Our growers measure plant growth and look for leaf disease by walking the rows with a hand-held camera. We want a self-driving greenhouse robot with a camera on an arm, which takes the same pictures every day.

1. Volume is 20 robots a year. Aim for a factory cost of €30,000 each, with tooling paid off in the first year.
2. It drives on concrete paths and on the rows' heating pipes. These are 50 mm steel pipes, 480 mm between centres, and 425 to 490 mm in some houses. Their open ends lie on the path's floor.
3. Rows leave 850 mm clear between crops. The path is 1.6 m wide, and the robot must change rows within it. Maximum length is 1,350 mm.
4. Height when travelling: 1,850 mm at most, to pass under low pipework.
5. Floors slope up to 5 % and are uneven by 10 mm across the robot's width. Speed: 0.7 m/s on the path, 0.4 m/s on the pipes.
6. It takes level pictures at any height from 1.5 to 2.3 m, on both sides of the row without turning round. The lens must reach 0.5 m from the row's centreline, to look between leaves.
7. It scans a stem in one straight vertical pass of 450 mm within 6 s. The picture is still one second after a stop.
8. Payload is 0.5 kg. Our camera is 38 x 64 x 56 mm, with two M3 threads 45 mm apart in its back, and USB 3.
9. Mass: 170 kg at most, for the pipe supports.
10. It works 6 hours on a charge and recharges within 3 hours from our 24 V, 30 A chargers.
11. Expect 35 °C, 90 % humidity, dripping leaves and wet floors. It is not hosed down.
12. People share the rows. It must stop for them, with an emergency stop at each end and stop functions to ISO 13849-1, PL d. Nothing may drop when power fails, and staff must be able to push it clear.

## Design

## What 170 kg asks of the drives

I size at the mass limit: 170 × 9.81 / 4 = 417 N on each wheel. A 5 % slope takes 83 N, rolling at 3 % takes 50 N, and 0.5 m/s² takes 85 N, so 218 N in all.

- **Path:** 218 / 4 × 0.125 m = 6.8 N m per wheel, against 13 N m rated. At 60 rpm a 250 mm wheel runs 0.79 m/s.
- **Pipes:** 218 / 2 × 0.05 m = 5.5 N m per drum, against 9 N m. At 96 rpm a 100 mm drum runs 0.50 m/s.

## Changing rows, and reaching 2.3 m from a low robot

| Question | Chosen | Alternative | Why it loses |
|---|---|---|---|
| Path drive | Four mecanum wheels | Two driven wheels and castors | Two quarter turns per row, and shunting to correct a sideways error at the pipes |
| Pipe drive | Two drum motors across the base | Rims on the wheel axles | The axle bearings must move inboard of the pipes, so the wheel overhangs them by over 110 mm instead of 61 |
| Height | Lift under a short arm | Fixed mast | Its shoulder must stay below about 1.81 m, so the arm needs 0.62 m to the tilt axis; with the lift it needs 0.46 m |
| Lift drive | Ball screw, 10 mm lead, with brake | Trapezoidal screw, 4 mm lead | 100 mm/s needs 1,500 rpm instead of 600, where a stepper is weak |
| Arm joints | One module, used three times | Three sizes | Three sets of pieces at 20 a year; one design gives 60 |
| Body | Folded sheet | Moulded shell | Every €10,000 of tooling adds €500 to each of the first 20 robots |

The drums cost two extra motors, and the elbow carries a module larger than it needs. I accept both.

## Straddling the pipes

The wheels run outside the pipes. Their inner plates stand 282.5 mm from the centreline. A pipe at 490 mm spacing reaches 270 mm, which leaves 12.5 mm.

The drums hang 45 mm over the floor. A pipe lying there is 50 mm high, so the drums climb on and lift the wheels 5 mm clear. Each drum carries two coned flanges that run between the pipes with about 3 mm of play a side. Three dog-point screws hold each flange, in seats 2.5 mm deep in the drum's 9 mm steel wall. Another pipe spacing needs new seats.

The front axle beam rocks on a 16 mm pin, so all four wheels stay loaded. Its buffers have 5 mm of room at 242 mm from the middle. Over the 650 mm track that is 5 / 242 × 650 = 13 mm of unevenness.

Each axle runs in two 6204 bearings, with centres 61 and 85 mm from the wheel's middle. The rollers add a side thrust of about 55 N at the floor. The outer bearing takes (417 × 85 + 55 × 125) / 24 = 1.8 kN, against about 6.6 kN static. Bending in the 20 mm axle is 32 × (417 × 61 + 55 × 125) / (π × 20³) = 41 MPa.

## A lift for the stem scan

An 80 mm square column slides inside the mast on two size 15 profile rails and four blocks. I choose rails over plastic slides because the picture must settle quickly. The blocks sit 170 mm apart. At the top stop the rails still cover the lower blocks, with 4 mm to spare.

The moving group weighs about 18 kg, an estimate, or 177 N against 450 N rated. At the screw that is 177 × 0.01 / 2π = 0.28 N m, which the motor's 1 N m brake holds. Without power, a ratchet on the motor's rear hexagon winds the lift up. A pressure-sensitive edge round the mast's cap stops the lift when the falling carriage presses a finger onto it.

## One joint for three axes

The shoulder sets the size. With the arm level, about 3.1 kg (estimate), taken at 0.35 m, gives 10.6 N m. The payload at 0.59 m gives 2.9 N m. The total is 13.5 N m.

A 0.42 N m frameless motor through a 100:1 strain-wave set, at 70 %, gives 29 N m. The reducer limits this to 24 N m. Rotation uses 50:1 for speed. The 0.32 N m brake holds 32 N m at the shoulder.

Six M5 screws clamp the flexspline: 54 kN × 0.15 × 9.5 mm = 77 N m, against a 50 N m peak. Their disc also clamps the output bearing by a 0.03 mm nip, so each hub is faced to its own bearing. That is hand fitting, bearable at 60 a year.

The upper arm is a 17 mm plate with pockets that leave 3 mm walls. Bending there is only 13,500 N mm / 2,900 mm³ = 5 MPa, so stiffness governs. Two bought servos pan and tilt the camera. Rotation of ±170° covers both sides of the row.

## Materials and processes at 20 a year

| Pieces | Material | Process | What it asks of the shape |
|---|---|---|---|
| Frame | S235 tube, 40 x 40 x 2 | Sawn, drilled, welded | Welded sleeves where bolts clamp through a tube |
| Body, hood, doors | DC01, 1.2 mm | Laser, mostly bent; body and hood welded | 3 mm gap to the frame at each end, filled by shims |
| Deck, hatch, camera computer's case | 5052 | Laser; deck and case bent | Clinch nuts for most threads |
| Wheel plates | Stainless 304, 2.5 mm | Laser, bent | Twelve tabs at 45°, in two hands |
| Roller treads, 960 a year | TPU | Moulded over aluminium cores | Mould splits along the roller's axis |
| Axles | C45 | Turned | Keyways at both ends |
| Module housings, hubs | 6061, stainless 303 | Turned, then drilled and tapped | Hub's bearing seat and seal face in one chucking |
| Mast channel, column | 6063 extrusion | Sawn, seats milled | Stock on the seat faces; the channel's seat is milled after welding |
| Shelf, upper arm, saddles | 6061 | Milled | Upper arm's pockets open to one side |
| Mast and module caps, wrist housing, camera bracket | PA12 | Nylon powder printing | Melted-in inserts for threads |

## Water, people and cables

The base is open below. At 0.79 m/s a wheel throws water about v²/2g = 32 mm up. The electronics tray has a closed floor, and its rim stands 160 mm above the wheels. The deck and its sealed hatch cover it, and a fan cools the base. The camera has a roof against drips.

Two corner lidars watch all round at 318 mm height, and two on the bumpers look ahead and astern. They stop the travel drives. The emergency stops also drop two contactors in series, which sets the brakes.

The trunk cable hangs in a free loop beside the mast for the full lift. The arm's supply runs from module to module through plugs, so a module changes without being opened.

## Assembly and service

1. Weld the frame; fit beams, drums and wheels.
2. Slide the electronics tray in from the side.
3. Lower the welded body over the frame, then shim it.
4. Add the deck, then the built-up mast and the battery.
5. Fit shelf, rotation module and carriage; plug in the leads; close hatch, hood and doors.
6. Build the arm upward.

Battery and fuses are behind the left door, with four screws. To take the battery out, the right door comes off too, for the strap's far screw. With the hood off, the hatch lifts away with the computer on it, and a straight screwdriver reaches every unit in the tray.

## Check against the brief

| Target | Verdict |
|---|---|
| 20 a year, €30,000 | Not costed. Folded sheet, the shared module and printed covers serve it. Pieces, bought units and labour are to be added up before release, with all tooling spread over the first 20 robots |
| Pipes at 425 to 490 mm | Spacing met; flanges are reset for each house. Mounting on wet floors is to be tested: with about 60 % of the weight on it, as it lifts the front wheels, the first drum needs 1,000 N × 22 mm = 22 N m to climb the 5 mm step, from its own 9 N m and the wheels' push. At rated torque the two rear wheels add 2 × 13 / 0.125 × 0.045 = 9 N m, so the drum must briefly give 13 N m, over its rating but under its 20 N m peak. If it stalls or slips, these ends need a ramp too. Ends standing higher than the floor need a ramp |
| 850 mm rows | Met: 750 mm over the axle screws |
| 1.6 m path, 1,350 mm length | Met: 1,210 mm long, moves sideways, turns within 1,380 mm |
| 1,850 mm travelling | Met: about 1,650 mm, arm folded |
| Slope and speed | Met on torque and speed; grip on wet surfaces to be tested |
| 10 mm unevenness | Met with one axle on level floor: 13 mm. Opposite 10 mm steps under both axles squeeze the buffers and may unload a wheel; to be tested. If one unloads, the buffers need 20 / 650 × 242 = 7.4 mm of room instead of 5 |
| 1.5 to 2.3 m, lens 0.5 m out | Met: 0.58 m at the top, the worst place |
| 450 mm pass in 6 s | Met: 500 mm usable, 4.5 s plus ramps |
| Still after 1 s | To be tested |
| 0.5 kg payload | Met: shoulder 13.5 of 24 N m; the payload takes 0.32 of the tilt's 2 N m. The bracket suits your camera's 64 x 56 mm back and its M3 threads 45 mm apart, and a USB 3 lead serves it |
| 170 kg | Budget 130 kg; adding up the groups gives nearer 147 kg. Both pass; to be weighed |
| 6 h of work | To be tested: 1,440 Wh allows 240 W on average |
| 3 h recharge | 60 Ah / 30 A = 2 h, plus the final taper; to be tested. The battery's charging fuse is rated 40 A, as one should carry only about 75 % of its rating for hours: 30 / 0.75 = 40 A. A 30 A fuse would have no margin at full current. The charging leads, of 6 mm², and the socket's 40 A poles suit it |
| Heat and wet | To be tested. The base has no IP rating, and the lift has no bellows, only plated rails with wipers |
| Stops, PL d | A stop at each end; its level, and that of the lidars' travel stop, are to be proven. For people nearby, lift and arm halt only through the computer, so PL d is missed there. The lidars must also act through the safety relay, on the lift driver's safe torque off and on a two-channel switch in the arm's supply, which sets their brakes. The lift must still be able to back off from a finger on the cap's edge |
| Nothing drops | Lift and three arm joints have brakes. Pan and tilt have none, so the camera may nod; to be tested. Both servos must hold the payload's 0.32 N m, plus the weight of the camera's bracket, lens guard and tilt servo, without power, or give way to servos with brakes, which add weight at the arm's end |
| Pushed clear | Possible only while the battery has charge: a key switch then feeds the wheel and drum brakes. The push isn't shown yet: 50 N of rolling and 83 N of slope, plus back-driving four 50:1 gearmotors, or two 30:1 drum motors on the pipes, which is to be measured. If either is too heavy for staff, those drives need a lower ratio or a clutch. Missed with a flat battery, as the brakes stay on. A small reserve battery must feed these six brakes through the key switch; its capacity is to be worked out from their current |

The model that follows doesn't yet have the lidar stop for lift and arm or the reserve battery. Both hold up the robot's release. Brakes for pan and tilt aren't in it either, and hold it up only if the camera nods in the test.

design.py (build123d, millimetres) builds the pieces and their assembly, and ends with product, the parts list, where each made piece names the folder of its shop programs. Part 1 of 5:

FILE: design.py
"""Greenhouse crop-imaging robot: a mecanum and pipe-rail base, a telescopic mast, a five-axis arm and a camera."""

import functools
import math
from contextlib import contextmanager

from build123d import *


ORANGE, WHITE, BLACK = "#dd4f1e paint", "#d2d4d4 paint", "#1c1c1e paint"
ANODISED, BLACK_ANODISED, BLACK_PLASTIC = "#b4b6b8 anodised aluminium", "#202022 anodised aluminium", "#1c1c1e plastic"
PITCH = {2.5: 0.45, 3: 0.5, 4: 0.7, 5: 0.8, 6: 1, 8: 1.25, 10: 1.5}  # ISO 261 coarse threads
CLEAR = {2.5: 2.9, 3: 3.4, 4: 4.5, 5: 5.5, 6: 6.6, 8: 9, 10: 11}  # ISO 273 medium holes
CLINCH = {4: (5.4, 7.9, 2), 5: (6.4, 8.7, 2), 6: (8.7, 11, 4)}  # self-clinching nuts: hole, body, height
PANEL_HOLE, STOP_HOLE = 22.3, 16.2  # IEC 60947-5-1 operators

# Mecanum wheels
WHEEL_R, WHEEL_X = 125, 360
WHEEL_Y = 325  # straddles the heating pipes
ROLLERS, ROLLER_ANGLE, ROLLER_D = 12, 45, 38
ROLLER_CIRCLE = WHEEL_R - ROLLER_D / 2
ROLLER_HALF, ROLLER_CROWN, ROLLER_CORE, ROLLER_PIN = 40, 230, 18, 8  # half the pin's length, the tread's arc, diameters
CORE_HALF = ROLLER_HALF - 1.2
PLATE_T, PLATE_GAP = 2.5, 40  # a side plate, and its inner face from the wheel's middle
TOOTH_ROOT, TAB_ROOT, TOOTH_TIP = 86, 90, 112
HUB_D, HUB_PILOT, HUB_PCD, HUB_SCREWS = 60, 36, 48, 6

# Axle units, along the axle from the wheel's middle
AXLE_D, AXLE_KEY, AXLE_KEY_LENGTH = 20, 6, 50  # DIN 6885 key
AXLE_BEARING_D, AXLE_BEARING_W, AXLE_BEARINGS = 47, 14, (-68, -92)  # 6204
HOUSING_D, HOUSING_FLANGE, HOUSING_PCD = 80, 106, 93
HOUSING_FACE, HOUSING_SEAT, MOTOR_FACE = -54, -62, -126
GEARMOTOR_D, GEARMOTOR_L, GEARMOTOR_PILOT, GEARMOTOR_PCD, GEARMOTOR_SHAFT = 60, 178, 50, 70, 14

# Axle beams, from the axle's line
BEAM_HALF, BEAM_TOP, BEAM_LOW, BEAM_T, BEAM_END_T = 60, 60, -12, 3, 6
BEAM_Y = WHEEL_Y + HOUSING_SEAT - BEAM_END_T
BEAM_BOLT_X, BEAM_BOLT_Y = 35, 232
MOTOR_PLUG_Y, PLUG_NOTCH, FLANGE_NOTCH, NOTCH_TOP = 42, 30, (150, 232), 15
PIVOT_Z, PIVOT_D, PIVOT_SLEEVE, PIVOT_HALF, LUG_T = 25, 16, 24, 61, 6
LUG_X = PIVOT_HALF + 1.5
PIVOT_CLIP_X = LUG_X + LUG_T + 0.5
BUFFER_D, BUFFER_H = 20, 15

# Frame of 40 x 40 x 2 tube
TUBE, TUBE_WALL, FRAME_X, RAIL_Y, LOW_Z = 40, 2, 517, 242, 225
DECK_Z, DECK_T = 490, 3
TOP_Z = DECK_Z - DECK_T - TUBE / 2
FLOOR_Z, CROSS_Y = LOW_Z + TUBE / 2, RAIL_Y - TUBE / 2
CROSS_XS = (-WHEEL_X - LUG_X - LUG_T / 2, -WHEEL_X + LUG_X + LUG_T / 2, -125)
BEARER_XS, MAST_BOLT_Y = (-70, 128), 75
DECK_SCREW_XS, WALL_SCREW_ZS, MOUNT_Y = (-505, -153, 200, 505), (265, 318), 200
RIVET_HOLE = 9
SLEEVE_D = {6: 11, 8: 14, 10: 18}  # each bolt through a tube clamps a welded sleeve
SLEEVE_HOLE = {6: 11.2, 8: 14.25, 10: 18.25}

# Pipe-rail drive
DRUM_X, DRUM_Z, DRUM_D, DRUM_HALF, DRUM_SHAFT, DRUM_FLATS, DRUM_COLLAR = 240, 95, 100, 259, 20, 14, 56
LAGGING_Y, LAGGING_T = 208, 3  # rubber only where the pipes run; the flanges sit on bare steel
HANGER_T, HANGER_BOLT, HANGER_NECK, HANGER_WASHER_T = 6, 20, 17, 4
HANGER_Y = RAIL_Y + TUBE / 2
DRUM_END = HANGER_Y + HANGER_T - 0.5
DRUM_OUTLET, DRUM_LEAD_X, DRUM_LEAD_Y, DRUM_LOOM_Y, WHEEL_LOOM_Y, HOLDER_RISE = 23, 163, 286, -130, 57, 6
# Greenhouse pipe rail, 480 between centres; the flanges can be set for 425 to 490.
# The drums mount it from the path, where its open ends lie on the floor; a rail that stands higher needs a ramp
PIPE_D, PIPE_Y = 50, 240
FLANGE_D, FLANGE_HUB, FLANGE_L, FLANGE_RIM, FLANGE_SCREW_Z, FLANK, FLANGE_PLAY = 136, 124, 32, 14, 24, 60, 4
DOG_SCREW_L, DOG_D, DOG_L, DOG_SEAT = 12, 5.5, 4, 2.5  # ISO 4028 M8, and the depth of its seat in the shell
FLANGE_Y = round(PIPE_Y - PIPE_D / 2 * math.tan(math.radians(FLANK / 2)) - FLANGE_PLAY)

# Body shell
SHEET, BODY_GAP, WALL_HOLE, WASHER_T = 1.2, 3, 9, 3  # the body drops over the frame with a gap at each end, which shims then fill
WALL_X = FRAME_X + BODY_GAP
BODY_X = WALL_X + SHEET
BODY_Y, SKIRT_Y, DOOR_Y = 325, 367, 305  # half widths
SKIRT_Z, SILL_Z, FENDER_Z, BOX_Z, SEAM_Z = 125, 160, 278, 334, 446
ARCH_R, FENDER_HALF, FENDER_BEVEL = 140, 172, 28
DOOR_X = WHEEL_X - FENDER_HALF
DOOR_LIP, DOOR_SCREW_ZS = 22, (185, 420)
DOOR_SCREW_X = DOOR_X - 13
BUMPER_X, BUMPER_BEVEL = 605, 35
BOX_X, LIP_X, LIP_Z = 576, 590, 434
STRIP_Z, STRIP_H, STRIP_DEPTH, STRIP_L, STRIP_SCREW = 398, 30, 16, 324, 130
STRIP_X = BODY_X - STRIP_L / 2
RANGER_Y, RANGER_Z, LIDAR_AT, SENSOR_HOLE = 295, 373, (556, 280), 18.3
REAR_STOP_Y, REAR_STOP_Z, FAN_Z, FAN_T, FAN_PITCH, GUARD_WIRE = 150, 385, 275, 25, 71.5, 1.6
DROP_X, DROP_Y, DROP_WINDOW = (BODY_X + BOX_X) / 2 - 2, 190, 24
CORNER_LIDAR_AT, CORNER_LIDAR_D, CORNER_LIDAR_H = (548, -329), 44, 23  # under the rear left corner
LIDAR_FOOT_L, LIDAR_FOOT_T, LIDAR_FOOT_SCREW, LIDAR_FOOT_LEAD = 60, 4, (11, 50), 32
SCANNER_X, SCANNER_Y, SCANNER_PITCH, LIDAR_HOLE, REAR_LIDAR_AT = 565, 100, 44, 12, (560, 135)
REAR_SCREW_AT, HOOD_STOP_XS, HOOD_STOP_Y = (572, -285), (-450, -235), 314

# Hood
HOOD_X, HOOD_HALF, HOOD_Y, HOOD_SHOULDER, HOOD_TOP = -329, 211, 310, 115, 162
HOOD_TOP_HALF, HOOD_TOP_Y = 165, 255
CLEAT_T, CLEAT_Z = 2, 22
PANEL_X, PANEL_Y, PANEL_L, PANEL_W, PANEL_T, PANEL_SKIN = -9, -125, 310, 230, 12, 3.5
CONTROL_XS, CONTROL_Y, CONTROL_HOLES = (-48, 0, 48, 96), 30, (STOP_HOLE, PANEL_HOLE, PANEL_HOLE, PANEL_HOLE)
DISPLAY_Y, DISPLAY_Z, DISPLAY_W, DISPLAY_H = 110, 68, 170, 80
GLAND_YS, GLAND_Z, GLAND_NOTCH, ISOLATOR_AT = (-285, -221), 24, 24, (-130, 45)
CHARGER_AT = (245, 75)  # beside the mast, with the length of the deck free for the plug

# The deck under the hood: a sealed hatch over the electronics, and a cable entry each side of them
HATCH_X, HATCH_L, HATCH_W, HATCH_LAP, HATCH_T, COMPUTER_AT = -303, 324, 370, 18, 2, (-340, 110)
HATCH_TAPE, PANEL_TAPE, TAPE_LEFT = 3, 1.5, 2 / 3  # foam seals, and how much of their thickness is left when squeezed
DECK_SEAM, DECK_SEAL = 1.5, 2.2  # between the deck and each end box
HATCH_Z = DECK_Z + HATCH_TAPE * TAPE_LEFT + HATCH_T
ENTRY_X, ENTRY_Y, ENTRY_PITCH, ENTRY_H, ENTRY_SLOT, ENTRY_SCREW = -364, 283, 16, 12, (244, 22), 132
ENTRY_CABLES = {-1: (4, 4, 4, 5, 5, 4, 7, 5, 4, 4, 10, 7, 10, 4, 0), 1: (4, 4, 4, 4, 4, 5, 4, 5, 4, 4, 4, 4, 4, 5, 4)}  # from the front; 0 is a blind place

# Battery and electronics
BATTERY_X, BATTERY_L, BATTERY_W, BATTERY_H, TRAY_T = 96, 390, 125, 175, 2  # it slides out through a door, between the lift's motor and the jamb
PAD_T, PAD_SQUEEZE = 6, 2
STRAP_H, STRAP_SCREW_Y = BATTERY_H + PAD_T - PAD_SQUEEZE, BATTERY_L / 2 + 20
PORT_X, PORT_Z, PORT_OUT, PORT_DEPTH = 40, 130, 20, 12  # its main and its charging socket
PLATE_X0, PLATE_X1, PLATE_Y, PLATE_H, PLATE_WALL = -470, -105, 215, 150, 2
PLATE_Z = FLOOR_Z + BUFFER_H + PLATE_WALL
# Cased units: length, width, height, sockets
DRIVER, STEPPER_DRIVER, CONVERTER, RELAY, CONTACTOR = (130, 95, 34, 7), (118, 76, 34, 8), (100, 60, 30, 2), (130, 45, 85, 18), (46, 46, 58, 4)
CHOPPER, RESISTOR, SMALL_RELAY, COMPUTER, EAR = (86, 60, 40, 1), (28, 28, 16, 1), (45, 30, 45, 3), (180, 150, 60, 22), 6
DRIVERS_X, SUPPLY_X = -385, -222
DEVICES = [*[("Motor driver", DRIVER, DRIVERS_X, y) for y in (-140, -40, 60)], ("Stepper driver", STEPPER_DRIVER, DRIVERS_X, 150), ("Converter", CONVERTER, SUPPLY_X, 90), ("Safety relay", RELAY, SUPPLY_X, 150),
           *[("Contactor", CONTACTOR, x, -40) for x in (-268, -190)], ("Brake chopper", CHOPPER, -250, 22), ("Precharge resistor", RESISTOR, -250, -115), ("Precharge relay", SMALL_RELAY, -175, -115)]
POWER_BOARD_AT, POWER_BOARD_L, POWER_BOARD_W, BOARD_T, POWER_BOARD_RISE, CLINCH_STANDOFF = (-68, 330), 160, 110, 1.6, 10, 4.2  # upright behind the left door: x and z
FUSE_PANEL_Y, FUSE_PANEL_RIM, FUSE_PANEL_FLANGE = -227, 8, 25
CHANNEL_XS, CHANNEL_Y = (-63, -45, -27, -9, 9, 27), 43  # fused channels: switched above, always live below; the first of each row feeds the trunk
PLUS_STUD, MINUS_STUD, FEED_STUD, RETURN_STUD, CAN_PLUG = (68, -14), (62, -38), (46, -12), (62, 12), (-75, 32)

# Mast and lift: x from the lift's axis, z from the floor, at the lift's lowest working place
LIFT_X, LIFT_RANGE = 0, (-5, 505)
FOOT_T, FOOT_X0, FOOT_X1, FOOT_Y, FOOT_HOLE, FOOT_HOLE_X, FOOT_HOLE_Y = 12, -95, 145, 95, 12, -25, 77
FOOT_Z, MAST_TOP = DECK_Z + FOOT_T, 1310
MAST_FRONT, MAST_SEAM, MAST_REAR, MAST_Y, MAST_LEG, MAST_WALL, COVER_T = -73, -16, 75, 50, 80, 5, 2
SEAT_STOCK, SEAT_Z, FOOT_GROOVE, CAP_T, CAP_GAP = 1, 1060, 2, 4, 0.7
EDGE_W, EDGE_H, EDGE_HOLE_AT = 8, 14, (64, 30)  # the cap's safety edge
COVER_SCREW_X, COVER_SCREW_ZS, CLIPS_AT = -4, (600, 815, 1030, 1245), ((57, 570), (57, 700), (44, 1005))
ANCHOR_X, ANCHOR_Y, ANCHOR_ZS, ANCHOR_SCREW_ZS, OIL_HOLE_Z = 22, -22, (925, 1020), (937, 961, 980, 1007), 810
CAP_SCREW_X, CAP_SCREW_Z = 60, MAST_TOP - 10
COLUMN, COLUMN_BORE, COLUMN_Z, COLUMN_SCREW, COLUMN_SLOT, COLUMN_SLOT_Z = 80, 71, 555, 32, 32, 1212
GUIDE_RAIL_Y, GUIDE_RAIL_L, GUIDE_RAIL_PITCH, GUIDE_RAIL_Z, BLOCK_ZS, BLOCK_PITCH = 22, 820, 60, 970, (1100, 1270), 26  # size 15 profile rail
# The milled seats: the rail and blocks at -y are pushed against the shoulder, and those at +y are aligned to them
RAIL_SEAT, BLOCK_SEAT = ((-GUIDE_RAIL_Y - half, GUIDE_RAIL_Y + half + 0.5) for half in (7.5, 17))
NUT_PLATE_T, NUT_PCD, NUT_D, NUT_L, NUT_FLANGE, NUT_PLATE_HOLE = 12, 38, 28, 57, 10, 7  # 16 x 10 ball screw
NUT_Z = COLUMN_Z - NUT_PLATE_T
SCREW_D, SCREW_LEAD, STOP_RING, GUIDE_T = 16, 10, 15, 8
SCREW_Z = NUT_Z - NUT_FLANGE + LIFT_RANGE[0] - STOP_RING
SCREW_TOP = NUT_Z - NUT_FLANGE + NUT_L + LIFT_RANGE[1] + STOP_RING
SUPPORT_D, SUPPORT_PCD = 36, 44  # FK12
BELL_D, BELL_SCREW_AT, STEPPER_Z = 78, (33.5, 8), 435
NEMA_PILOT, NEMA_PITCH = 38.1, 47.14  # NEMA 23
STEPPER_L, WINDING_HEX, WINDING_L = 115, 6, 12
HOME_X, HOME_Z = 23, NUT_Z + 6
LIMIT_X, LIMIT_Z = -32, COLUMN_Z + LIFT_RANGE[1] - 1  # the nut plate's top edge trips it just short of the stop ring

# Carriage
SHELF_Z, SHELF_T, SHELF_X0, SHELF_Y, SHELF_RECESS = 1395, 12, -85, 56, 4
BACK_X, BACK_T, BACK_Z, GUSSET_T = 78, 8, 1075, 5
SHELF_SCREW_XS, BACK_SCREW_ZS, BACK_SCREW_Y = (-65, -8, 55), (1100, 1220, 1340), 30
CASE_X = BACK_X + BACK_T
CASE_DEPTH, CASE_Y, CASE_Z, CASE_HALF, CASE_BEVEL, CASE_T = 78, 60, 1194, 114, 26, 1.5
CASE_SCREW_Y, LID_SCREW_X, CASE_HOLE_X, HANDLE_PITCH = 40, 38, 20, 26
DUCT_HOLE_Z, DUCT_TOP, DUCT_Y = 1345, 1388, 36
SOCKET_AT, ANTENNA_AT, GUSSET_EYE_AT, GUSSET_EYE = (-68, 1328), (-14, -48), (-46, 1360), 8
JACK_D, JACK_H, JACK_FLANGE, JACK_PITCH = 17, 14, 3, 24  # the sockets on the gussets
SHELF_NOTCH_X, SHELF_NOTCH, SHELF_EYE, CHAIN_D = 54, 8, 10, 7
CASE_LEADS = ((CHAIN_D, -4, -3), (4, 4, -4), (4, 4, 4), (2, 0, -7.5))  # in the case's grommet: diameter, x and y
LID_TAPE = 3
VISION, VISION_Z, TRUNK_Y = (140, 90, 40), CASE_Z + 6, -24

# Joint module: z along its axis from the circular spline's seat, the output lowest
MODULE_D, HUB_FACE, FRONT_FACE, HOUSING_FRONT, HOUSING_REAR, MODULE_END = 68, -42, -40, -35, 54, 93
ROLLER_BEARING_Z, ROLLER_BEARING = -34, (30, 55, 10)  # crossed roller bearing: bore, outside, width
SEAL_D, SEAL_OUTSIDE, FRONT_PCD, OUTPUT_PCD = 35, 42, 61, 24
SPLINE_D, SPLINE_W, SPLINE_PCD, CUP_Z, CUP_BOSS, CUP_BORE, CUP_PCD, WAVE_TOP = 60, 6.5, 54, -21.4, 3.6, 10, 19, 11.1  # strain wave set, size 17
HUB_WELL, INPUT_SEAL = 6, (10, 14, 3)  # the seal's bore, outside and width
DISC_D, DISC_RIM, DISC_GROOVE, DISC_GROOVE_DEPTH, DISC_NIP = 39, 2, (28, 36), 0.4, 0.03
CAP_SEAT_D, CAP_SEAT_Z, CAP_RING, CAP_GROOVE_D, CAP_GROOVE_Z, CAP_GROOVE_W = 66.4, 46, (64, 1.5), 64.3, 50, 2  # the housing's spigot for the cap, and its O-ring
CARTRIDGE_D, CARTRIDGE_Z, CARTRIDGE_TOP, CARTRIDGE_SCREW_Z, REAR_PCD = 62, 12, 48, 16, 56
STATOR_D, STATOR_Z, STATOR_L, HALL_BOARD, ROTOR_BORE = 50, 25, 14, 2.5, 26  # frameless motor 50 x 14
SHAFT_D, SHAFT_BORE, SHAFT_TOP, SHAFT_BEARING_ZS = 8, 4.5, 64, (15, 46.5)
SHAFT_BEARING_D = 16  # bearings 688
BONDED_SEAT, SLIDING_SEAT = SHAFT_BEARING_D + 0.02, SHAFT_BEARING_D + 0.01  # the front one is bonded and locates the rotor; the rear one floats in H7
BRAKE_D, BRAKE_L, BRAKE_PCD = 39, 14, 33
BOARD_RISE, BOARD_D, ROD_D, ROD_TOP, ROD_SEAT = 25, 63, 3, 73.5, 3.02
HOLDER_D, HOLDER_Z, HOLDER_SCREW_Z, MAGNET_D, MAGNET_T = 11, 65.5, 71, 6, 2.5  # the magnet runs 1.25 under the sensor
SOCKET_Y, CAP_WALL, PLUG_Z, PLUG_REACH = 11, 1.5, 117, 28  # M12 L-coded sockets, IEC 61076-2-111, and their angled plugs
SOCKET_PIN, SOCKET_PIN_HOLE, SOCKET_PIN_PITCH = 1.5, 1.8, 5.2
LEAD_SLOT, LEAD_HOLE_R, LEAD_PLUG_R, PHASES, HALLS, BRAKE_LEAD = (14, 6), 22.5, 25, 180, 90, 0  # where the leads pass the rear plate and meet the board, and their angles
BOARD_Z = HOUSING_REAR + BOARD_RISE
SADDLE_SCREW_ZS, SADDLE_Z, SADDLE_DOWEL = (-7, CARTRIDGE_SCREW_Z), 4.5, 5
SADDLE_DOWEL_DEPTH = 3  # blind, so that the reducer's grease room stays closed

# Arm
SHOULDER_Z, UPPER_ARM, UPPER_LEAN, KNEE = 1550, 255, 33, (-153, 145)
FOREARM, FOREARM_RISE, FOREARM_H = 270, 23, 50
LINK, LINK_WALL, LINK_START, SPIGOT_L, LINK_SCREW = 40, 2, 44, 18, 12
SPIGOT, FOREARM_SPIGOT = (size - 2 * LINK_WALL - 0.3 for size in (LINK, FOREARM_H))
SADDLE_DEPTH = 15
FOOT_BOSS, PEDESTAL_Z = 39, 1402
TURRET_Z = SHELF_Z - SHELF_T + SHELF_RECESS + FRONT_FACE
ARM_T, ARM_FLOOR, ARM_HALF, ARM_COVER = 17, 7, 24, 8
ARM_Y = HUB_FACE + 1 - SADDLE_Z
WRIST_X, WRIST_TOP, WINDOW_X, WINDOW_Z, WINDOW_L, WINDOW_W = 182, 45, 113, 10, 124, 22
SERVO_BACK, SERVO_FRONT, SERVO_W, SERVO_H, HORN_Z, HORN_PCD = 14, 40, 32, 36, 21, 15
PAN_X, YOKE_T, YOKE_W = 215, 2.5, 28
BRACKET_T, CAMERA_L, CAMERA_W, CAMERA_H, CAMERA_SCREWS, LENS_D, LENS_L, SHADE_L = 7, 38, 64, 56, 45, 38, 32, 16
CAMERA_X, CLIP_RISE = SERVO_FRONT + BRACKET_T, 4.2

X, Y, Z = Vector(1, 0, 0), Vector(0, 1, 0), Vector(0, 0, 1)
UP, DOWN = (Align.CENTER, Align.CENTER, Align.MIN), (Align.CENTER, Align.CENTER, Align.MAX)
SIDES = (-1, 1)
pieces, makers = {}, {}


def piece(name, **entry):
    """Lists the function below as the piece of that name."""
    def listed(function):
        if "bought" not in entry:
            entry.setdefault("folder", function.__name__.removeprefix("make_"))
        pieces[name], makers[name] = entry, function
        return function
    return listed


def at(point, z=Z, x=None):
    """The place at a point whose z axis, and x axis if given, point those ways."""
    z = Vector(z).normalized()
    x = Vector(x or (Y if abs(z.X) > 0.9 else X))
    return Plane(point, x_dir=x - z * x.dot(z), z_dir=z).location


def polar(r, angle, z=0):
    return Vector(r * math.cos(math.radians(angle)), r * math.sin(math.radians(angle)), z)


def circle_of(pcd, count, z=0, start=0, way=Z):
    return [at(polar(pcd / 2, start + 360 / count * k, z), way) for k in range(count)]


def corners(dx, dy, z=0, way=Z):
    return [at((i * dx, j * dy, z), way) for i in SIDES for j in SIDES]


def thread(d, start, end, male=False, pitch=None):
    return {"male": male, "d": d, "pitch": pitch or PITCH[d], "from": list(start), "to": list(end)}


def threads_at(places, d, depth):
    return [thread(d, p.position, (p * Pos(0, 0, -depth)).position) for p in places]


def outline(points):
    """A sketch through corners (x, y) or (x, y, radius)."""
    spots, ends, edges = [Vector(p[0], p[1]) for p in points], [], []
    for k, p in enumerate(points):
        here, r = spots[k], p[2] if len(p) > 2 else 0
        a, b = (spots[k - 1] - here).normalized(), (spots[(k + 1) % len(spots)] - here).normalized()
        half = math.acos(max(-1, min(1, a.dot(b)))) / 2
        back = r / math.tan(half)
        ends.append((here + a * back, here + b * back))
        if r:
            edges.append(Edge.make_three_point_arc(ends[-1][0], here + (a + b).normalized() * (r / math.sin(half) - r), ends[-1][1]))
    edges += [Edge.make_line(ends[k - 1][1], ends[k][0]) for k in range(len(ends)) if (ends[k - 1][1] - ends[k][0]).length > 1e-6]
    face = Face(Wire.combine(edges)[0])
    return face if face.normal_at().Z > 0 else -face


def half_section(*points):
    """The sketch of a turned piece through (diameter, z) or (diameter, z, chamfer), to be revolved about z."""
    spots, out = [Vector(p[0] / 2, p[1]) for p in points], []
    for k, p in enumerate(points):
        near = (spots[k - 1], spots[(k + 1) % len(spots)])
        out += [spots[k] + (n - spots[k]).normalized() * p[2] for n in near] if len(p) > 2 else [spots[k]]
    return Plane.XZ * outline([(p.X, p.Y) for p in out])


def ring_section(bore, outside, z0, z1, edge=0):
    c = (edge,) if edge else ()
    return half_section((bore, z0, *(c if bore else ())), (outside, z0, *c), (outside, z1, *c), (bore, z1, *(c if bore else ())))


def bent_strip(points, t, r=None):
    """The section of bent sheet whose right-hand face runs through the points."""
    r, spots = r or t, [Vector(*p) for p in points]
    ways = [(b - a).normalized() for a, b in zip(spots, spots[1:])]
    right, left = [], []
    for k, p in enumerate(spots):
        a, b = ways[max(k - 1, 0)], ways[min(k, len(ways) - 1)]
        q, turn = p + Z.cross(a + b) * (t / (1 + a.dot(b))), a.cross(b).Z
        radii = (r + t, r) if turn > 1e-6 else (r, r + t) if turn < -1e-6 else (0, 0)
        right.append((p.X, p.Y, radii[0]))
        left.append((q.X, q.Y, radii[1]))
    return outline(right + left[::-1])


def panel(face, points, t):
    """Feature: flat sheet under a plane."""
    extrude(face * outline(points), t, dir=-face.z_dir)


def fold(face, a, b, angle, t, r=None):
    """Feature: a bend on the edge a to b of the panel to its left, downward if positive. Gives the next panel's plane, at the middle of the bend's end."""
    r, a, b = r or t, face.from_local_coords(a), face.from_local_coords(b)
    along, down = (b - a).normalized(), -face.z_dir
    hinge = Axis(a + down * (r + t if angle > 0 else -r), along if angle > 0 else -along)
    revolve(Face(Wire.make_polygon([a, b, b + down * t, a + down * t])), hinge, abs(angle))
    middle = hinge.position + ((a + b) / 2 - hinge.position).rotate(Axis((0, 0, 0), hinge.direction), abs(angle))
    return Plane(middle, x_dir=-along, z_dir=face.z_dir.rotate(Axis((0, 0, 0), hinge.direction), abs(angle)))


def tray(face, points, depths, t):
    """Feature: a panel with outer corners anticlockwise, and a square flange of depths[k] on the edge that starts at corner k."""
    spots, n = [Vector(*p) for p in points], len(points)
    ways = [(spots[(k + 1) % n] - spots[k]).normalized() for k in range(n)]

    def inset(by):
        gone = [by * (k in depths) for k in range(n)]
        return [spots[k] + (ways[k] * gone[k - 1] - ways[k - 1] * gone[k]) / ways[k - 1].cross(ways[k]).Z for k in range(n)]

    flat, inner = inset(2 * t), inset(t + 0.05)
    panel(face, [(p.X, p.Y) for p in flat], t)
    for k, depth in depths.items():
        a, b = (flat[j % n] + ways[k] * relief * (other % n in depths) for j, other, relief in ((k, k - 1, t), (k + 1, k + 1, -t)))
        flange = fold(face, a, b, 90, t)
        u0, u1 = (((a + b) / 2 - inner[j % n]).dot(ways[k]) for j in (k + 1, k))
        if callable(depth):
            panel(flange, depth(u0, u1), t)
        else:
            panel(flange, [(u0, 0), (u1, 0), (u1, depth - 2 * t), (u0, depth - 2 * t)], t)


def drilled(places, d, depth):
    """Feature: flat-ended holes that run down from each place."""
    with Locations(*places):
        Cylinder(d / 2, depth, align=DOWN, mode=Mode.SUBTRACT)


def tapped(places, d, depth):
    """Feature: blind threads, with the tap drill two pitches deeper and its 118 degree point."""
    core, deep = round(d - PITCH[d], 1), depth + 2 * PITCH[d]
    tool = Solid.revolve(half_section((0, 1), (d, 1), (d, -depth), (core, -depth), (core, -deep), (0, -deep - 0.3 * core)), 360, Axis.Z)
    with Locations(*places):
        add(tool, mode=Mode.SUBTRACT)


def reamed(places, d, depth):
    """Feature: blind dowel holes, with the drill's hole and point under them."""
    core, deep = d - 0.2, depth + 1
    tool = Solid.revolve(half_section((0, 1), (d, 1), (d, -depth), (core, -depth), (core, -deep), (0, -deep - 0.3 * core)), 360, Axis.Z)
    with Locations(*places):
        add(tool, mode=Mode.SUBTRACT)


def countersunk(places, d, depth):
    """Feature: holes for ISO 10642 screws."""
    head = 2.24 * d + 0.1
    tool = Solid.revolve(half_section((0, 0), (head, 0), (CLEAR[d], (CLEAR[d] - head) / 2), (CLEAR[d], -depth), (0, -depth)), 360, Axis.Z)
    with Locations(*places):
        add(tool, mode=Mode.SUBTRACT)


def block(x0, x1, y0, y1, z0, z1, mode=Mode.ADD):
    """Feature: a box between those faces."""
    with Locations((x0, y0, z0)):
        Box(x1 - x0, y1 - y0, z1 - z0, align=Align.MIN, mode=mode)


def make_ring(bore, outside, z0, z1, edge=0):
    with BuildPart() as ring:
        revolve(ring_section(bore, outside, z0, z1, edge), Axis.Z)
    return ring.part


# Standard fasteners, to their standards' sizes
def make_screw(kind, d, length):
    head, high = {"ISO4762": {2.5: (4.5, 2.5), 3: (5.5, 3), 4: (7, 4), 5: (8.5, 5), 6: (10, 6), 8: (13, 8), 10: (16, 10)},
                  "ISO7380": {2.5: (4.7, 1.3), 3: (5.7, 1.65), 4: (7.6, 2.2), 5: (9.5, 2.75), 6: (10.5, 3.3), 8: (14, 4.4)},
                  "ISO10642": {3: (6.7, 0), 4: (8.96, 0)}, "ISO4026": {3: (3, 0), 4: (4, 0), 8: (8, 0)}}[kind][d]
    top = {"ISO4762": [(d, 0), (head, 0), (head, high, 0.08 * d)], "ISO7380": [(d, 0), (head, 0), (head, 0.15 * high), (0.8 * head, 0.65 * high), (0.8 * d, high)],
           "ISO10642": [(d, (d - head) / 2), (head, 0)], "ISO4026": [(d, 0)]}[kind]
    with BuildPart() as screw:
        revolve(half_section((0, -length), (d, -length, 0.12 * d), *top, (0, high)), Axis.Z)
        with BuildSketch(Plane.XY.offset(high)):
            RegularPolygon(d * (0.4 if kind == "ISO4762" else 0.28), 6, major_radius=False)
        extrude(amount=-0.45 * d, mode=Mode.SUBTRACT)
    return screw.part


def make_nut(d, flats, high):
    with BuildPart() as nut:
        with BuildSketch():
            RegularPolygon(flats / 2, 6, major_radius=False)
            Circle(d / 2, mode=Mode.SUBTRACT)
        extrude(amount=high)
    return nut.part


def make_lock_nut(d, flats, high, total):
    with BuildPart() as nut:
        add(make_nut(d, flats, high))
        revolve(half_section((d, high), (0.94 * flats, high), (0.8 * flats, total), (d, total)), Axis.Z)
    return nut.part


def make_clinch_nut(d):
    shank, body, high = CLINCH[d]
    with BuildPart() as nut:
        revolve(half_section((d, -0.9), (shank, -0.9), (shank, 0), (body, 0), (body, high), (d, high)), Axis.Z)
    return nut.part


def standard(name, bought, maker, *sizes, **entry):
    piece(name, bought=bought, **entry)(functools.partial(maker, *sizes))


standard("Lock nut M6", "ISO7040 M6", make_lock_nut, 6, 10, 5.2, 7)
standard("Lock nut M8", "ISO7040 M8", make_lock_nut, 8, 13, 6.8, 9.2)
standard("Lock nut M10", "ISO7040 M10", make_lock_nut, 10, 16, 8.4, 11.4)
standard("Heavy washer M6", "heavy washer DIN 7349 M6, 17 x 3", make_ring, 6.4, 17, 0, WASHER_T, material="stainless steel 304", finish="stainless steel", grams=4.6)
for size in CLINCH:
    standard(f"Clinch nut M{size}", f"CLINCH M{size}", make_clinch_nut, size)


# Where each copy lies, what it moves with, what holds it, and when it goes in
places, bodies, joins, joints, couples, drives, stops, benches = {}, {"base": []}, [], [], [], [], [], [[]]


def put(name, place, body="base"):
    places.setdefault(name, []).append(place)
    copy = f"{name}-{len(places[name])}"
    bodies.setdefault(body, []).append(copy)
    return copy


def step(copies, way=None, travel=0):
    benches[-1].append({"put": list(copies), **({"from": list(Vector(way).normalized()), "travel": travel} if way else {})})
    return list(copies)


def by_way_of(*moves):
    """Gives the last step a way in of several moves, from its place outward."""
    benches[-1][-1] = {"put": benches[-1][-1]["put"], "path": [list(move) for move in moves]}


def fit(name, spots, way=None, travel=0, body="base"):
    """Copies of one piece that go in from one side, in one step."""
    return step([put(name, spot, body) for spot in (spots if isinstance(spots, list) else [spots])], way, travel)


def axis_of(place, way=Z):
    return (place * Pos(way)).position - place.position


def along_axes(name, spots, travel, body="base"):
    """Copies that each go in along their own z axis: one step for each direction."""
    copies, ways = [put(name, spot, body) for spot in spots], {}
    for copy, spot in zip(copies, spots):
        ways.setdefault(tuple(round(v, 6) for v in axis_of(spot)), []).append(copy)
    for way, alike in ways.items():
        step(alike, way, travel)
    return copies


def screws(kind, d, length, spots, body="base", travel=0):
    # Each screw that has no lock nut and is not in a cover goes in with medium threadlocker, which is not listed as a join
    standard_name = {"Cap": "ISO4762", "Button": "ISO7380", "Countersunk": "ISO10642", "Set": "ISO4026"}[kind.removeprefix("Black ").capitalize()]
    name = f"{kind} screw M{d}x{length}"
    standard(name, f"{standard_name} M{d}x{length}", make_screw, standard_name, d, length, finish="blackened steel" if kind.startswith("Black") else "stainless steel")
    return along_axes(name, spots, travel or length + 2, body)


def clinch_nuts(d, spots, sheet, body="base"):
    join(along_axes(f"Clinch nut M{d}", spots, 3, body), sheet, "press")


def join(copies, others, how):
    listed = lambda c: [c] if isinstance(c, str) else c
    joins.extend([a, b, how] for a in listed(copies) for b in listed(others))


def hinge(name, on, place, span=None, moves=None, **more):
    joints.append({"name": name, "type": "hinge", "on": on, "moves": moves or name, "at": list(place.position), "axis": list(axis_of(place)), **({"range": span} if span else {}), **more})


def within(frame, spots):
    return [frame * spot for spot in spots]


@contextmanager
def bench(name, way=None, travel=0):
    """What is fitted inside is built aside, and then goes in as one."""
    benches.append([])
    yield
    steps = benches.pop()
    benches[-1].append({"group": name, "steps": steps})
    step(["@" + name], way, travel)


# ---- Wheels
def make_wheel_plate(hand):
    """Each tooth carries a tab that is bent square to its roller."""
    slant = math.radians(ROLLER_ANGLE)
    corner = (ROLLER_HALF + PLATE_T) / math.cos(slant) - PLATE_GAP - PLATE_T
    back = 2 * PLATE_T * math.tan(slant / 2)
    edge, eye = corner - back, (PLATE_GAP + PLATE_T) / math.sin(slant) - ROLLER_HALF - PLATE_T - back
    tooth = [(TOOTH_TIP, edge), (TAB_ROOT, edge), (TAB_ROOT, edge - PLATE_T), (TOOTH_ROOT, edge - PLATE_T)]
    turns = [360 / ROLLERS * k for k in range(ROLLERS)]
    half, eye_u = (TOOTH_TIP - TAB_ROOT) / 2, ROLLER_CIRCLE - (TOOTH_TIP + TAB_ROOT) / 2
    with BuildPart() as plate:
        panel(Plane.XY, [tuple(Vector(*p).rotate(Axis.Z, a))[:2] for a in turns for p in tooth], PLATE_T)
        for a in turns:
            tab = fold(Plane.XY.rotated((0, 0, a)), tooth[0], tooth[1], ROLLER_ANGLE, PLATE_T)
            panel(tab, [(-half, 0), (half, 0), (half, eye + 14, 6), (-half, 11)], PLATE_T)
            drilled([tab.location * Pos(eye_u, eye)], CLEAR[4], PLATE_T)
        drilled([Pos()], HUB_PILOT + 0.3, PLATE_T)
        drilled(circle_of(HUB_PCD, HUB_SCREWS), CLEAR[5], PLATE_T)
        if hand < 0:
            mirror(about=Plane.XZ, mode=Mode.REPLACE)
    return plate.part


@piece("Right-hand wheel plate", material="stainless steel 304", finish="#a9a398 stainless steel")
def make_wheel_plate_right():
    return make_wheel_plate(1)


@piece("Left-hand wheel plate", material="stainless steel 304", finish="#a9a398 stainless steel")
def make_wheel_plate_left():
    return make_wheel_plate(-1)


@piece("Wheel hub", material="aluminium 6061-T6", finish="aluminium")
def make_wheel_hub():
    face, waist = PLATE_GAP + PLATE_T, PLATE_GAP - 14
    side = [(AXLE_D, face, 0.5), (HUB_PILOT, face, 0.5), (HUB_PILOT, PLATE_GAP), (HUB_D, PLATE_GAP, 0.5), (HUB_D, waist), (40, waist)]
    with BuildPart() as hub:
        revolve(half_section(*side, *[(d, -z, *c) for d, z, *c in side[::-1]]), Axis.Z)
        block(0, AXLE_D / 2 + 2.8, -AXLE_KEY / 2, AXLE_KEY / 2, -face, face, Mode.SUBTRACT)
        for s in SIDES:
            drilled(circle_of(HUB_PCD, HUB_SCREWS, s * PLATE_GAP, way=Z * s), 5, PLATE_GAP - waist)
    return hub.part


@piece("Roller core", material="aluminium 6061-T6", finish="aluminium")
def make_roller_core():
    return make_ring(ROLLER_PIN + 2, ROLLER_CORE, -CORE_HALF, CORE_HALF, 0.3)


@piece("Roller tread", material="TPU", finish="#55532f rubber")
def make_roller_tread():
    half = CORE_HALF - 0.8
    end = ROLLER_D / 2 - ROLLER_CROWN + math.sqrt(ROLLER_CROWN**2 - half**2)
    with BuildPart() as tread:
        with BuildSketch(Plane.XZ):
            with BuildLine():
                Polyline((end, half), (ROLLER_CORE / 2, half), (ROLLER_CORE / 2, -half), (end, -half))
                ThreePointArc((end, -half), (ROLLER_D / 2, 0), (end, half))
            make_face()
        revolve(axis=Axis.Z)
    return tread.part


@piece("Roller pin", material="stainless steel 303", finish="stainless steel")
def make_roller_pin():
    with BuildPart() as pin:
        revolve(ring_section(0, ROLLER_PIN - 0.05, -ROLLER_HALF, ROLLER_HALF, 0.3), Axis.Z)
        tapped([at(Z * s * ROLLER_HALF, Z * s) for s in SIDES], 4, 9.5)
    return pin.part


def make_flanged_bush(bore, flange, length):
    with BuildPart() as bush:
        revolve(half_section((bore, 1), (flange, 1), (flange, 0), (bore + 2, 0), (bore + 2, 1 - length, 0.3), (bore, 1 - length)), Axis.Z)
    return bush.part


standard("Roller bush", "flanged composite bush 8 x 10 x 7.5, flange 15", make_flanged_bush, ROLLER_PIN, 15, 7.5, material="bronze and ptfe", finish="grey steel", grams=2)
standard("Pivot bush", "flanged composite bush 16 x 18 x 12, flange 24", make_flanged_bush, PIVOT_D, 24, 12, material="bronze and ptfe", finish="grey steel", grams=6)


# ---- Axle units
@piece("Axle", material="steel C45", finish="blackened steel")
def make_axle():
    end, shoulder, back = PLATE_GAP + PLATE_T - 0.5, AXLE_BEARINGS[1], MOTOR_FACE + 6
    free, seat = AXLE_BEARINGS[0] + AXLE_BEARING_W + 1, AXLE_D + 0.01  # k5
    with BuildPart() as axle:
        revolve(half_section((0, end), (AXLE_D - 0.02, end, 1), (AXLE_D - 0.02, free + 1), (seat, free), (seat, shoulder), (27, shoulder, 0.3), (27, back, 0.5),
                             (GEARMOTOR_SHAFT, back, 0.5), (GEARMOTOR_SHAFT, back + 24), (0, back + 24)), Axis.Z)
        block(0, GEARMOTOR_SHAFT / 2 + 2.3, -2.5, 2.5, back, back + 20, Mode.SUBTRACT)  # DIN 6885 keyway for the gearmotor
        with BuildSketch(Plane.YZ.offset(AXLE_D / 2 - 3.5)):
            SlotOverall(AXLE_KEY_LENGTH, AXLE_KEY, rotation=90)
        extrude(amount=AXLE_KEY, mode=Mode.SUBTRACT)
        tapped([Pos(0, 0, end)], 8, 16)
    return axle.part


@piece("Axle key", bought="parallel key DIN 6885 A 6 x 6 x 50", material="steel C45", finish="steel", grams=14)
def make_axle_key():
    with BuildPart() as key:
        with BuildSketch(Plane.YZ):
            SlotOverall(AXLE_KEY_LENGTH, AXLE_KEY, rotation=90)
        extrude(amount=AXLE_KEY)
    return key.part


@piece("Axle housing", material="aluminium 6061-T6", finish="aluminium")
def make_axle_housing():
    outer, inner = AXLE_BEARINGS[0], AXLE_BEARINGS[1] + AXLE_BEARING_W
    seat = AXLE_BEARING_D - 0.02  # N7
    with BuildPart() as housing:
        revolve(half_section((seat, HOUSING_FACE, 0.5), (HOUSING_FLANGE, HOUSING_FACE, 0.5), (HOUSING_FLANGE, HOUSING_SEAT, 0.5), (HOUSING_D, HOUSING_SEAT), (HOUSING_D, MOTOR_FACE, 1),
                             (GEARMOTOR_PILOT, MOTOR_FACE, 0.5), (GEARMOTOR_PILOT, AXLE_BEARINGS[1]), (seat, AXLE_BEARINGS[1], 0.5), (seat, inner), (41, inner), (41, outer), (seat, outer)), Axis.Z)
        drilled(circle_of(HOUSING_PCD, 4, HOUSING_FACE, 45), CLEAR[6], HOUSING_FACE - HOUSING_SEAT)
        tapped(circle_of(GEARMOTOR_PCD, 4, MOTOR_FACE, 45, -Z), 5, 12)
    return housing.part


@piece("Bearing spacer", material="stainless steel 303", finish="stainless steel")
def make_bearing_spacer():
    return make_ring(AXLE_D + 0.1, 26, 0, AXLE_BEARINGS[0] - AXLE_BEARINGS[1] - AXLE_BEARING_W, 0.3)


@piece("Wheel spacer", material="stainless steel 303", finish="stainless steel")
def make_wheel_spacer():
    return make_ring(AXLE_D + 0.1, 26, 0, -PLATE_GAP - PLATE_T - HOUSING_FACE, 0.3)


# A bearing is its two rings; balls, cage and seals are left off
standard("Axle bearing inner ring", "BEARING 6204", make_ring, AXLE_D, 28.6, 0, AXLE_BEARING_W)
standard("Axle bearing outer ring", "BEARING 6204", make_ring, 29, AXLE_BEARING_D, 0, AXLE_BEARING_W, 0.3)
standard("Axle washer", "large washer 8.4 x 30 x 3", make_ring, 8.4, 30, 0, 3, 0.3, material="stainless steel 304", finish="stainless steel", grams=15)
GEARMOTOR = "brushless planetary gear motor 60 mm, 24 V 100 W, 50 to 1, 60 rpm, 13 N m, encoder and 0.5 N m spring brake"


@piece("Gearmotor", bought=GEARMOTOR, material="steel and aluminium", finish=BLACK, grams=2140)
def make_gearmotor():
    with BuildPart() as motor:
        revolve(half_section((GEARMOTOR_SHAFT + 0.2, 3), (GEARMOTOR_PILOT - 0.02, 3, 0.5), (GEARMOTOR_PILOT - 0.02, 0), (GEARMOTOR_D, 0), (GEARMOTOR_D, -72), (GEARMOTOR_D - 3, -72), (GEARMOTOR_D - 3, -135),
                             (GEARMOTOR_D - 1, -135), (GEARMOTOR_D - 1, -GEARMOTOR_L, 2), (0, -GEARMOTOR_L), (0, -20), (GEARMOTOR_SHAFT + 0.2, -20)), Axis.Z)
        with BuildSketch():
            Rectangle(GEARMOTOR_D + 2, GEARMOTOR_D + 2)
            Circle(HOUSING_D / 2 - 0.5, mode=Mode.INTERSECT)
            Circle(GEARMOTOR_D / 4, mode=Mode.SUBTRACT)
        extrude(amount=-10)
        drilled(circle_of(GEARMOTOR_PCD, 4, 0, 45), CLEAR[5], 10)
        with Locations(at((GEARMOTOR_D / 2 - 5, 0, MOTOR_PLUG_Y - WHEEL_Y - MOTOR_FACE), X)):  # keyed socket
            Cylinder(8, 13, align=UP)
    return motor.part


@piece("Gearmotor shaft", bought=GEARMOTOR, material="alloy steel", finish="steel", grams=58)
def make_gearmotor_shaft():
    with BuildPart() as shaft:
        revolve(ring_section(0, GEARMOTOR_SHAFT - 0.02, -20, 28, 0.5), Axis.Z)
        block(0, GEARMOTOR_SHAFT / 2 + 2, -2.49, 2.49, 7, 25)
    return shaft.part


# ---- Axle beams and frame
beam_bolts = corners(BEAM_BOLT_X, BEAM_BOLT_Y, BEAM_TOP)


@piece("Axle beam", material="mild steel S235", finish=BLACK)
def make_axle_beam():
    """Its outer web, at +x, is notched for the gearmotors' plugs, and its inner web for the drum's flanges."""
    with BuildPart() as beam:
        extrude(Plane.XZ * bent_strip([(BEAM_HALF, BEAM_LOW), (BEAM_HALF, BEAM_TOP), (-BEAM_HALF, BEAM_TOP), (-BEAM_HALF, BEAM_LOW)], BEAM_T), BEAM_Y, both=True)
        drilled(beam_bolts, CLEAR[6], BEAM_T)
        drilled([at((BEAM_HALF, 0, PIVOT_Z), X)], PIVOT_SLEEVE + 0.3, 2 * BEAM_HALF)
        for web, (y0, y1) in ((1, (MOTOR_PLUG_Y - PLUG_NOTCH / 2, MOTOR_PLUG_Y + PLUG_NOTCH / 2)), (-1, FLANGE_NOTCH)):
            for s in SIDES:
                notch = outline([(s * y0, BEAM_LOW), (s * y1, BEAM_LOW), (s * y1, NOTCH_TOP, 10), (s * y0, NOTCH_TOP, 10)])
                extrude(Plane.YZ.offset(web * BEAM_HALF) * notch, BEAM_T, dir=X * -web, mode=Mode.SUBTRACT)
        with BuildSketch(Plane.XY.offset(BEAM_TOP)):
            with GridLocations(0, 150, 1, 3):
                SlotOverall(110, 60, rotation=90)
        extrude(amount=-BEAM_T, mode=Mode.SUBTRACT)
    return beam.part


@piece("Beam end plate", material="mild steel S235", finish=BLACK)
def make_beam_end_plate():
    with BuildPart() as plate:
        panel(Plane.XY, [(-BEAM_HALF, BEAM_TOP, 6), (-BEAM_HALF, -25, 10), (-35, -50, 10), (35, -50, 10), (BEAM_HALF, -25, 10), (BEAM_HALF, BEAM_TOP, 6)], BEAM_END_T)
        drilled([Pos()], HOUSING_D + 0.4, BEAM_END_T)
        drilled(circle_of(HOUSING_PCD, 4, 0, 45), 6, BEAM_END_T)
    return plate.part


@piece("Pivot sleeve", material="mild steel S235", finish=BLACK)
def make_pivot_sleeve():
    return make_ring(PIVOT_D + 2, PIVOT_SLEEVE, -PIVOT_HALF, PIVOT_HALF, 0.3)


@piece("Pivot lug", material="mild steel S235", finish=BLACK)
def make_pivot_lug():
    top = LOW_Z - TUBE / 2 - WHEEL_R - PIVOT_Z
    with BuildPart() as lug:
        panel(Plane.XY, [(-45, top), (-17, -20, 14), (17, -20, 14), (45, top)], LUG_T)
        drilled([Pos()], PIVOT_D + 0.1, LUG_T)
    return lug.part


@piece("Pivot pin", material="stainless steel 303", finish="stainless steel")
def make_pivot_pin():
    d, half = PIVOT_D - 0.05, PIVOT_CLIP_X
    side = [(0, half + 5), (d, half + 5, 1), (d, half + 1.35), (12, half + 1.35), (12, half), (d, half)]  # grooves for DIN 6799 12
    with BuildPart() as pin:
        revolve(half_section(*side, *[(d, -z, *c) for d, z, *c in side[::-1]]), Axis.Z)
    return pin.part


@piece("Pivot clip", bought="DIN6799 12")
def make_pivot_clip():
    with BuildPart() as clip:
        revolve(ring_section(12, 23, 0, 1.3), Axis.Z)
        block(0, 12, -5.2, 5.2, 0, 1.3, Mode.SUBTRACT)
    return clip.part


@piece("Axle spacer", material="aluminium 6061-T6", finish="aluminium")
def make_axle_spacer():
    return make_ring(CLEAR[6], BUFFER_D, 0, LOW_Z - TUBE / 2 - WHEEL_R - BEAM_TOP, 0.3)


@piece("Rubber buffer", bought="rubber buffer mount 20 x 15 M6, stud 18 mm and tapped hole", material="steel and rubber", finish="black rubber", grams=18,
       threads=[thread(6, (0, 0, 0), (0, 0, -18), True), thread(6, (0, 0, BUFFER_H), (0, 0, BUFFER_H - 6))])
def make_rubber_buffer():
    with BuildPart() as buffer:
        revolve(half_section((0, -18), (6, -18, 0.6), (6, 0), (BUFFER_D, 0), (BUFFER_D, BUFFER_H), (6, BUFFER_H), (6, BUFFER_H - 6), (0, BUFFER_H - 6)), Axis.Z)
    return buffer.part


@piece("Rivet nut M6", bought="rivet nut M6, steel, small flush head", material="steel", finish="zinc steel", grams=3, threads=[thread(6, (0, 0, 0), (0, 0, -13))])
def make_rivet_nut():  # its thin head and the collar that setting raises are left off
    return make_ring(6, RIVET_HOLE, -13, 0)


@piece("Loom holder", bought="self-adhesive holder for a 6 to 7 mm cable, 20 x 20, black polyamide", material="PA6", finish=BLACK_PLASTIC, grams=1.2)
def make_loom_holder():  # its loop opens to take the cable, and is drawn closed
    with BuildPart() as holder:
        Box(20, 20, 1.5, align=UP)
        revolve(at((0, 0, HOLDER_RISE), X) * ring_section(7.4, 10.4, -3, 3), Axis((0, 0, HOLDER_RISE), X))
    return holder.part


def make_sleeve(d, proud=0):
    return make_ring(CLEAR[d], SLEEVE_D[d], -TUBE, proud, 0.3)


@piece("Axle bolt sleeve", material="mild steel S235", finish=BLACK)
def make_axle_bolt_sleeve():
    return make_sleeve(6)


@piece("Hanger bolt sleeve", material="mild steel S235", finish=BLACK)
def make_hanger_bolt_sleeve():
    """It is welded at the rail's inner face, and stands out of the outer one as a dowel for the hanger."""
    return make_sleeve(8, HANGER_T - 1)


@piece("Mast bolt sleeve", material="mild steel S235", finish=BLACK)
def make_mast_bolt_sleeve():
    return make_sleeve(10)


def oblong(wide, high, r):
    return outline([(-wide / 2, -high / 2, r), (wide / 2, -high / 2, r), (wide / 2, high / 2, r), (-wide / 2, high / 2, r)])

def box_tube(wide, high, wall, r, x0, x1):
    """Feature: box tube along x."""
    bore = oblong(wide - 2 * wall, high - 2 * wall, max(r - wall, 0))
    extrude(Plane.YZ.offset(x0) * Face(oblong(wide, high, r).outer_wire(), [bore.outer_wire()]), x1 - x0, dir=X)


def make_frame_tube(half, rivets=(), through=()):
    with BuildPart() as tube:
        box_tube(TUBE, TUBE, TUBE_WALL, 4, -half, half)
        if rivets:
            drilled([Pos(x, 0, TUBE / 2) for x in rivets], RIVET_HOLE, TUBE_WALL)
        for spots, d in through:
            drilled(spots, d, TUBE)
    return tube.part


axle_sleeves = [Pos(WHEEL_X + s * BEAM_BOLT_X, BEAM_BOLT_Y - RAIL_Y, TUBE / 2) for s in SIDES]
hanger_sleeves = [at((i * DRUM_X + s * HANGER_BOLT, TUBE / 2, 0), Y) for i in SIDES for s in SIDES]
mast_sleeves = [Pos(s * MAST_BOLT_Y, 0, TUBE / 2) for s in SIDES]


@piece("Lower rail", material="mild steel S235", finish=BLACK)
def make_lower_rail():
    return make_frame_tube(FRAME_X, through=[(axle_sleeves, SLEEVE_HOLE[6]), (hanger_sleeves, SLEEVE_HOLE[8])])


@piece("Top rail", material="mild steel S235", finish=BLACK)
def make_top_rail():
    return make_frame_tube(FRAME_X, DECK_SCREW_XS)


@piece("Post", material="mild steel S235", finish=BLACK)
def make_post():
    return make_frame_tube((TOP_Z - LOW_Z - TUBE) / 2, [z - (TOP_Z + LOW_Z) / 2 for z in WALL_SCREW_ZS])


@piece("Cross tube", material="mild steel S235", finish=BLACK)
def make_cross_tube():
    return make_frame_tube(CROSS_Y, (-MOUNT_Y, MOUNT_Y))


@piece("Mast bearer", material="mild steel S235", finish=BLACK)
def make_mast_bearer():
    return make_frame_tube(CROSS_Y, through=[(mast_sleeves, SLEEVE_HOLE[10])])


# ---- Pipe-rail drive
def flatted(d, flats):
    """The sketch of a shaft with two flats."""
    a, b = flats / 2, math.sqrt(d * d - flats * flats) / 2
    return Face(Wire([Edge.make_line((a, -b), (a, b)), Edge.make_three_point_arc((a, b), (0, d / 2), (-a, b)), Edge.make_line((-a, b), (-a, -b)), Edge.make_three_point_arc((-a, -b), (0, -d / 2), (a, -b))]))


@piece("Drum hanger", material="structural steel S355", finish=BLACK)
def make_drum_hanger():
    """Its inner face lies on z = 0, and y is the height over the floor. The drum's shaft is clamped in both hangers, so that they share the side load."""
    side = [(HANGER_NECK, DRUM_Z - 22, 12), (HANGER_NECK, DRUM_Z + 10, 20), (HANGER_BOLT + 15, LOW_Z - 60, 20), (HANGER_BOLT + 15, LOW_Z + 18, 5)]
    with BuildPart() as hanger:
        panel(Plane.XY.offset(HANGER_T), side + [(-x, *rest) for x, *rest in side[::-1]], HANGER_T)
        drilled([Pos(s * HANGER_BOLT, LOW_Z, HANGER_T) for s in SIDES], SLEEVE_HOLE[8], HANGER_T)
        extrude(Pos(0, DRUM_Z) * flatted(DRUM_SHAFT + 0.3, DRUM_FLATS + 0.3), HANGER_T, dir=Z, mode=Mode.SUBTRACT)
    return hanger.part


flange_screws = [at(polar(FLANGE_HUB / 2, a, -FLANGE_SCREW_Z), polar(1, a)) for a in (0, 120, 240)]


@piece("Rail flange", material="aluminium 6061-T6", finish=BLACK_ANODISED)
def make_rail_flange():
    """Its cone centres the drum between the pipes. Three dog points in the steel shell take the side load and turn it."""
    bore = DRUM_D + 0.2
    cone = round((FLANGE_D - bore - 2) / 2 / math.tan(math.radians(FLANK)), 1)
    with BuildPart() as flange:
        revolve(half_section((bore, 0), (bore + 2, 0), (FLANGE_D, -cone), (FLANGE_D, -FLANGE_RIM, 0.5), (FLANGE_HUB, -FLANGE_RIM), (FLANGE_HUB, -FLANGE_L, 0.5), (bore, -FLANGE_L, 1)), Axis.Z)
        drilled(flange_screws, 8, 14)
    return flange.part


@piece("Set screw M8x12", bought="dog-point set screw ISO 4028 M8 x 12", material="stainless steel 304", finish="stainless steel", grams=2.8, threads=[thread(8, (0, 0, 0), (0, 0, DOG_L - DOG_SCREW_L), True)])
def make_dog_screw():
    with BuildPart() as screw:
        revolve(half_section((0, -DOG_SCREW_L), (DOG_D, -DOG_SCREW_L, 0.3), (DOG_D, DOG_L - DOG_SCREW_L), (8, DOG_L - DOG_SCREW_L, 0.6), (8, 0), (0, 0)), Axis.Z)
        with BuildSketch():
            RegularPolygon(2, 6, major_radius=False)
        extrude(amount=-4, mode=Mode.SUBTRACT)
    return screw.part


standard("Heavy washer M8", "hardened washer DIN 6340 M8, 23 x 4, zinc plated", make_ring, 8.4, 23, 0, HANGER_WASHER_T, material="alloy steel", finish="zinc steel", grams=11)
DRUM = "brushless drum motor 100 x 518, steel shell with rubber lagged ends, 24 V 120 W, 30 to 1, 96 rpm, 9 N m, encoder and spring brake"
drum_ends = [at(Z * s * DRUM_END, Z * s) for s in SIDES]


@piece("Drum motor shaft", bought=DRUM, material="steel", finish="steel", grams=2500, threads=threads_at(drum_ends, 8, 16))
def make_drum_motor_shaft():
    side = [(0, DRUM_END), (DRUM_SHAFT, DRUM_END, 0.5), (DRUM_SHAFT, HANGER_Y), (DRUM_COLLAR, HANGER_Y, 0.5), (DRUM_COLLAR, DRUM_HALF - 20), (DRUM_SHAFT, DRUM_HALF - 20),
            (DRUM_SHAFT, 130), (80, 130)]  # stator and gearing in the middle
    with BuildPart() as shaft:
        revolve(half_section(*side, *[(d, -z, *c) for d, z, *c in side[::-1]]), Axis.Z)
        with Locations(*[(i * (DRUM_FLATS / 2 + 5), 0, s * (HANGER_Y + 10)) for i in SIDES for s in SIDES]):
            Box(10, DRUM_SHAFT, 20, mode=Mode.SUBTRACT)
        drilled(drum_ends, 8, 16)
    return shaft.part


@piece("Drum motor shell", bought=DRUM, material="steel", finish="zinc steel", grams=2600)
def make_drum_motor_shell():
    """The seats of the flanges' screws are spotted into its 9 mm wall to suit the greenhouse's rail."""
    end = DRUM_D - 2 * LAGGING_T
    side = [(DRUM_D, LAGGING_Y), (end, LAGGING_Y), (end, DRUM_HALF), (DRUM_COLLAR + 0.1, DRUM_HALF), (DRUM_COLLAR + 0.1, DRUM_HALF - 20), (82, DRUM_HALF - 20), (82, 130.2), (81, 130.2)]
    with BuildPart() as shell:
        revolve(half_section(*side, *[(d, -z, *c) for d, z, *c in side[::-1]]), Axis.Z)
        drilled([at(Z * s * FLANGE_Y, Z * s) * spot * Pos(0, 0, (DRUM_D - FLANGE_HUB) / 2) for s in SIDES for spot in flange_screws], DOG_D + 0.1, DOG_SEAT)
    return shell.part


@piece("Drum lagging", bought=DRUM, material="rubber NBR", finish="black rubber", grams=55)
def make_drum_lagging():
    with BuildPart() as lagging:
        revolve(half_section((DRUM_D - 2 * LAGGING_T, LAGGING_Y), (DRUM_D, LAGGING_Y), (DRUM_D, DRUM_HALF, 2), (DRUM_D - 2 * LAGGING_T, DRUM_HALF)), Axis.Z)
    return lagging.part


# ---- Body shell: folded sheet, welded at its corners and ground flush
def fender_outline():
    high = FENDER_Z - SKIRT_Z
    side = [(FENDER_HALF, 0), (FENDER_HALF, high - FENDER_BEVEL), (FENDER_HALF - FENDER_BEVEL, high)]
    return side + [(-x, y) for x, y in side[::-1]]


@piece("Fender", material="steel DC01", finish=ORANGE)
def make_fender():
    with BuildPart() as fender:
        tray(Plane.XY, fender_outline(), dict.fromkeys(range(5), SKIRT_Y - BODY_Y), SHEET)
        drilled([Pos()], 2 * ARCH_R, SHEET)
    return fender.part
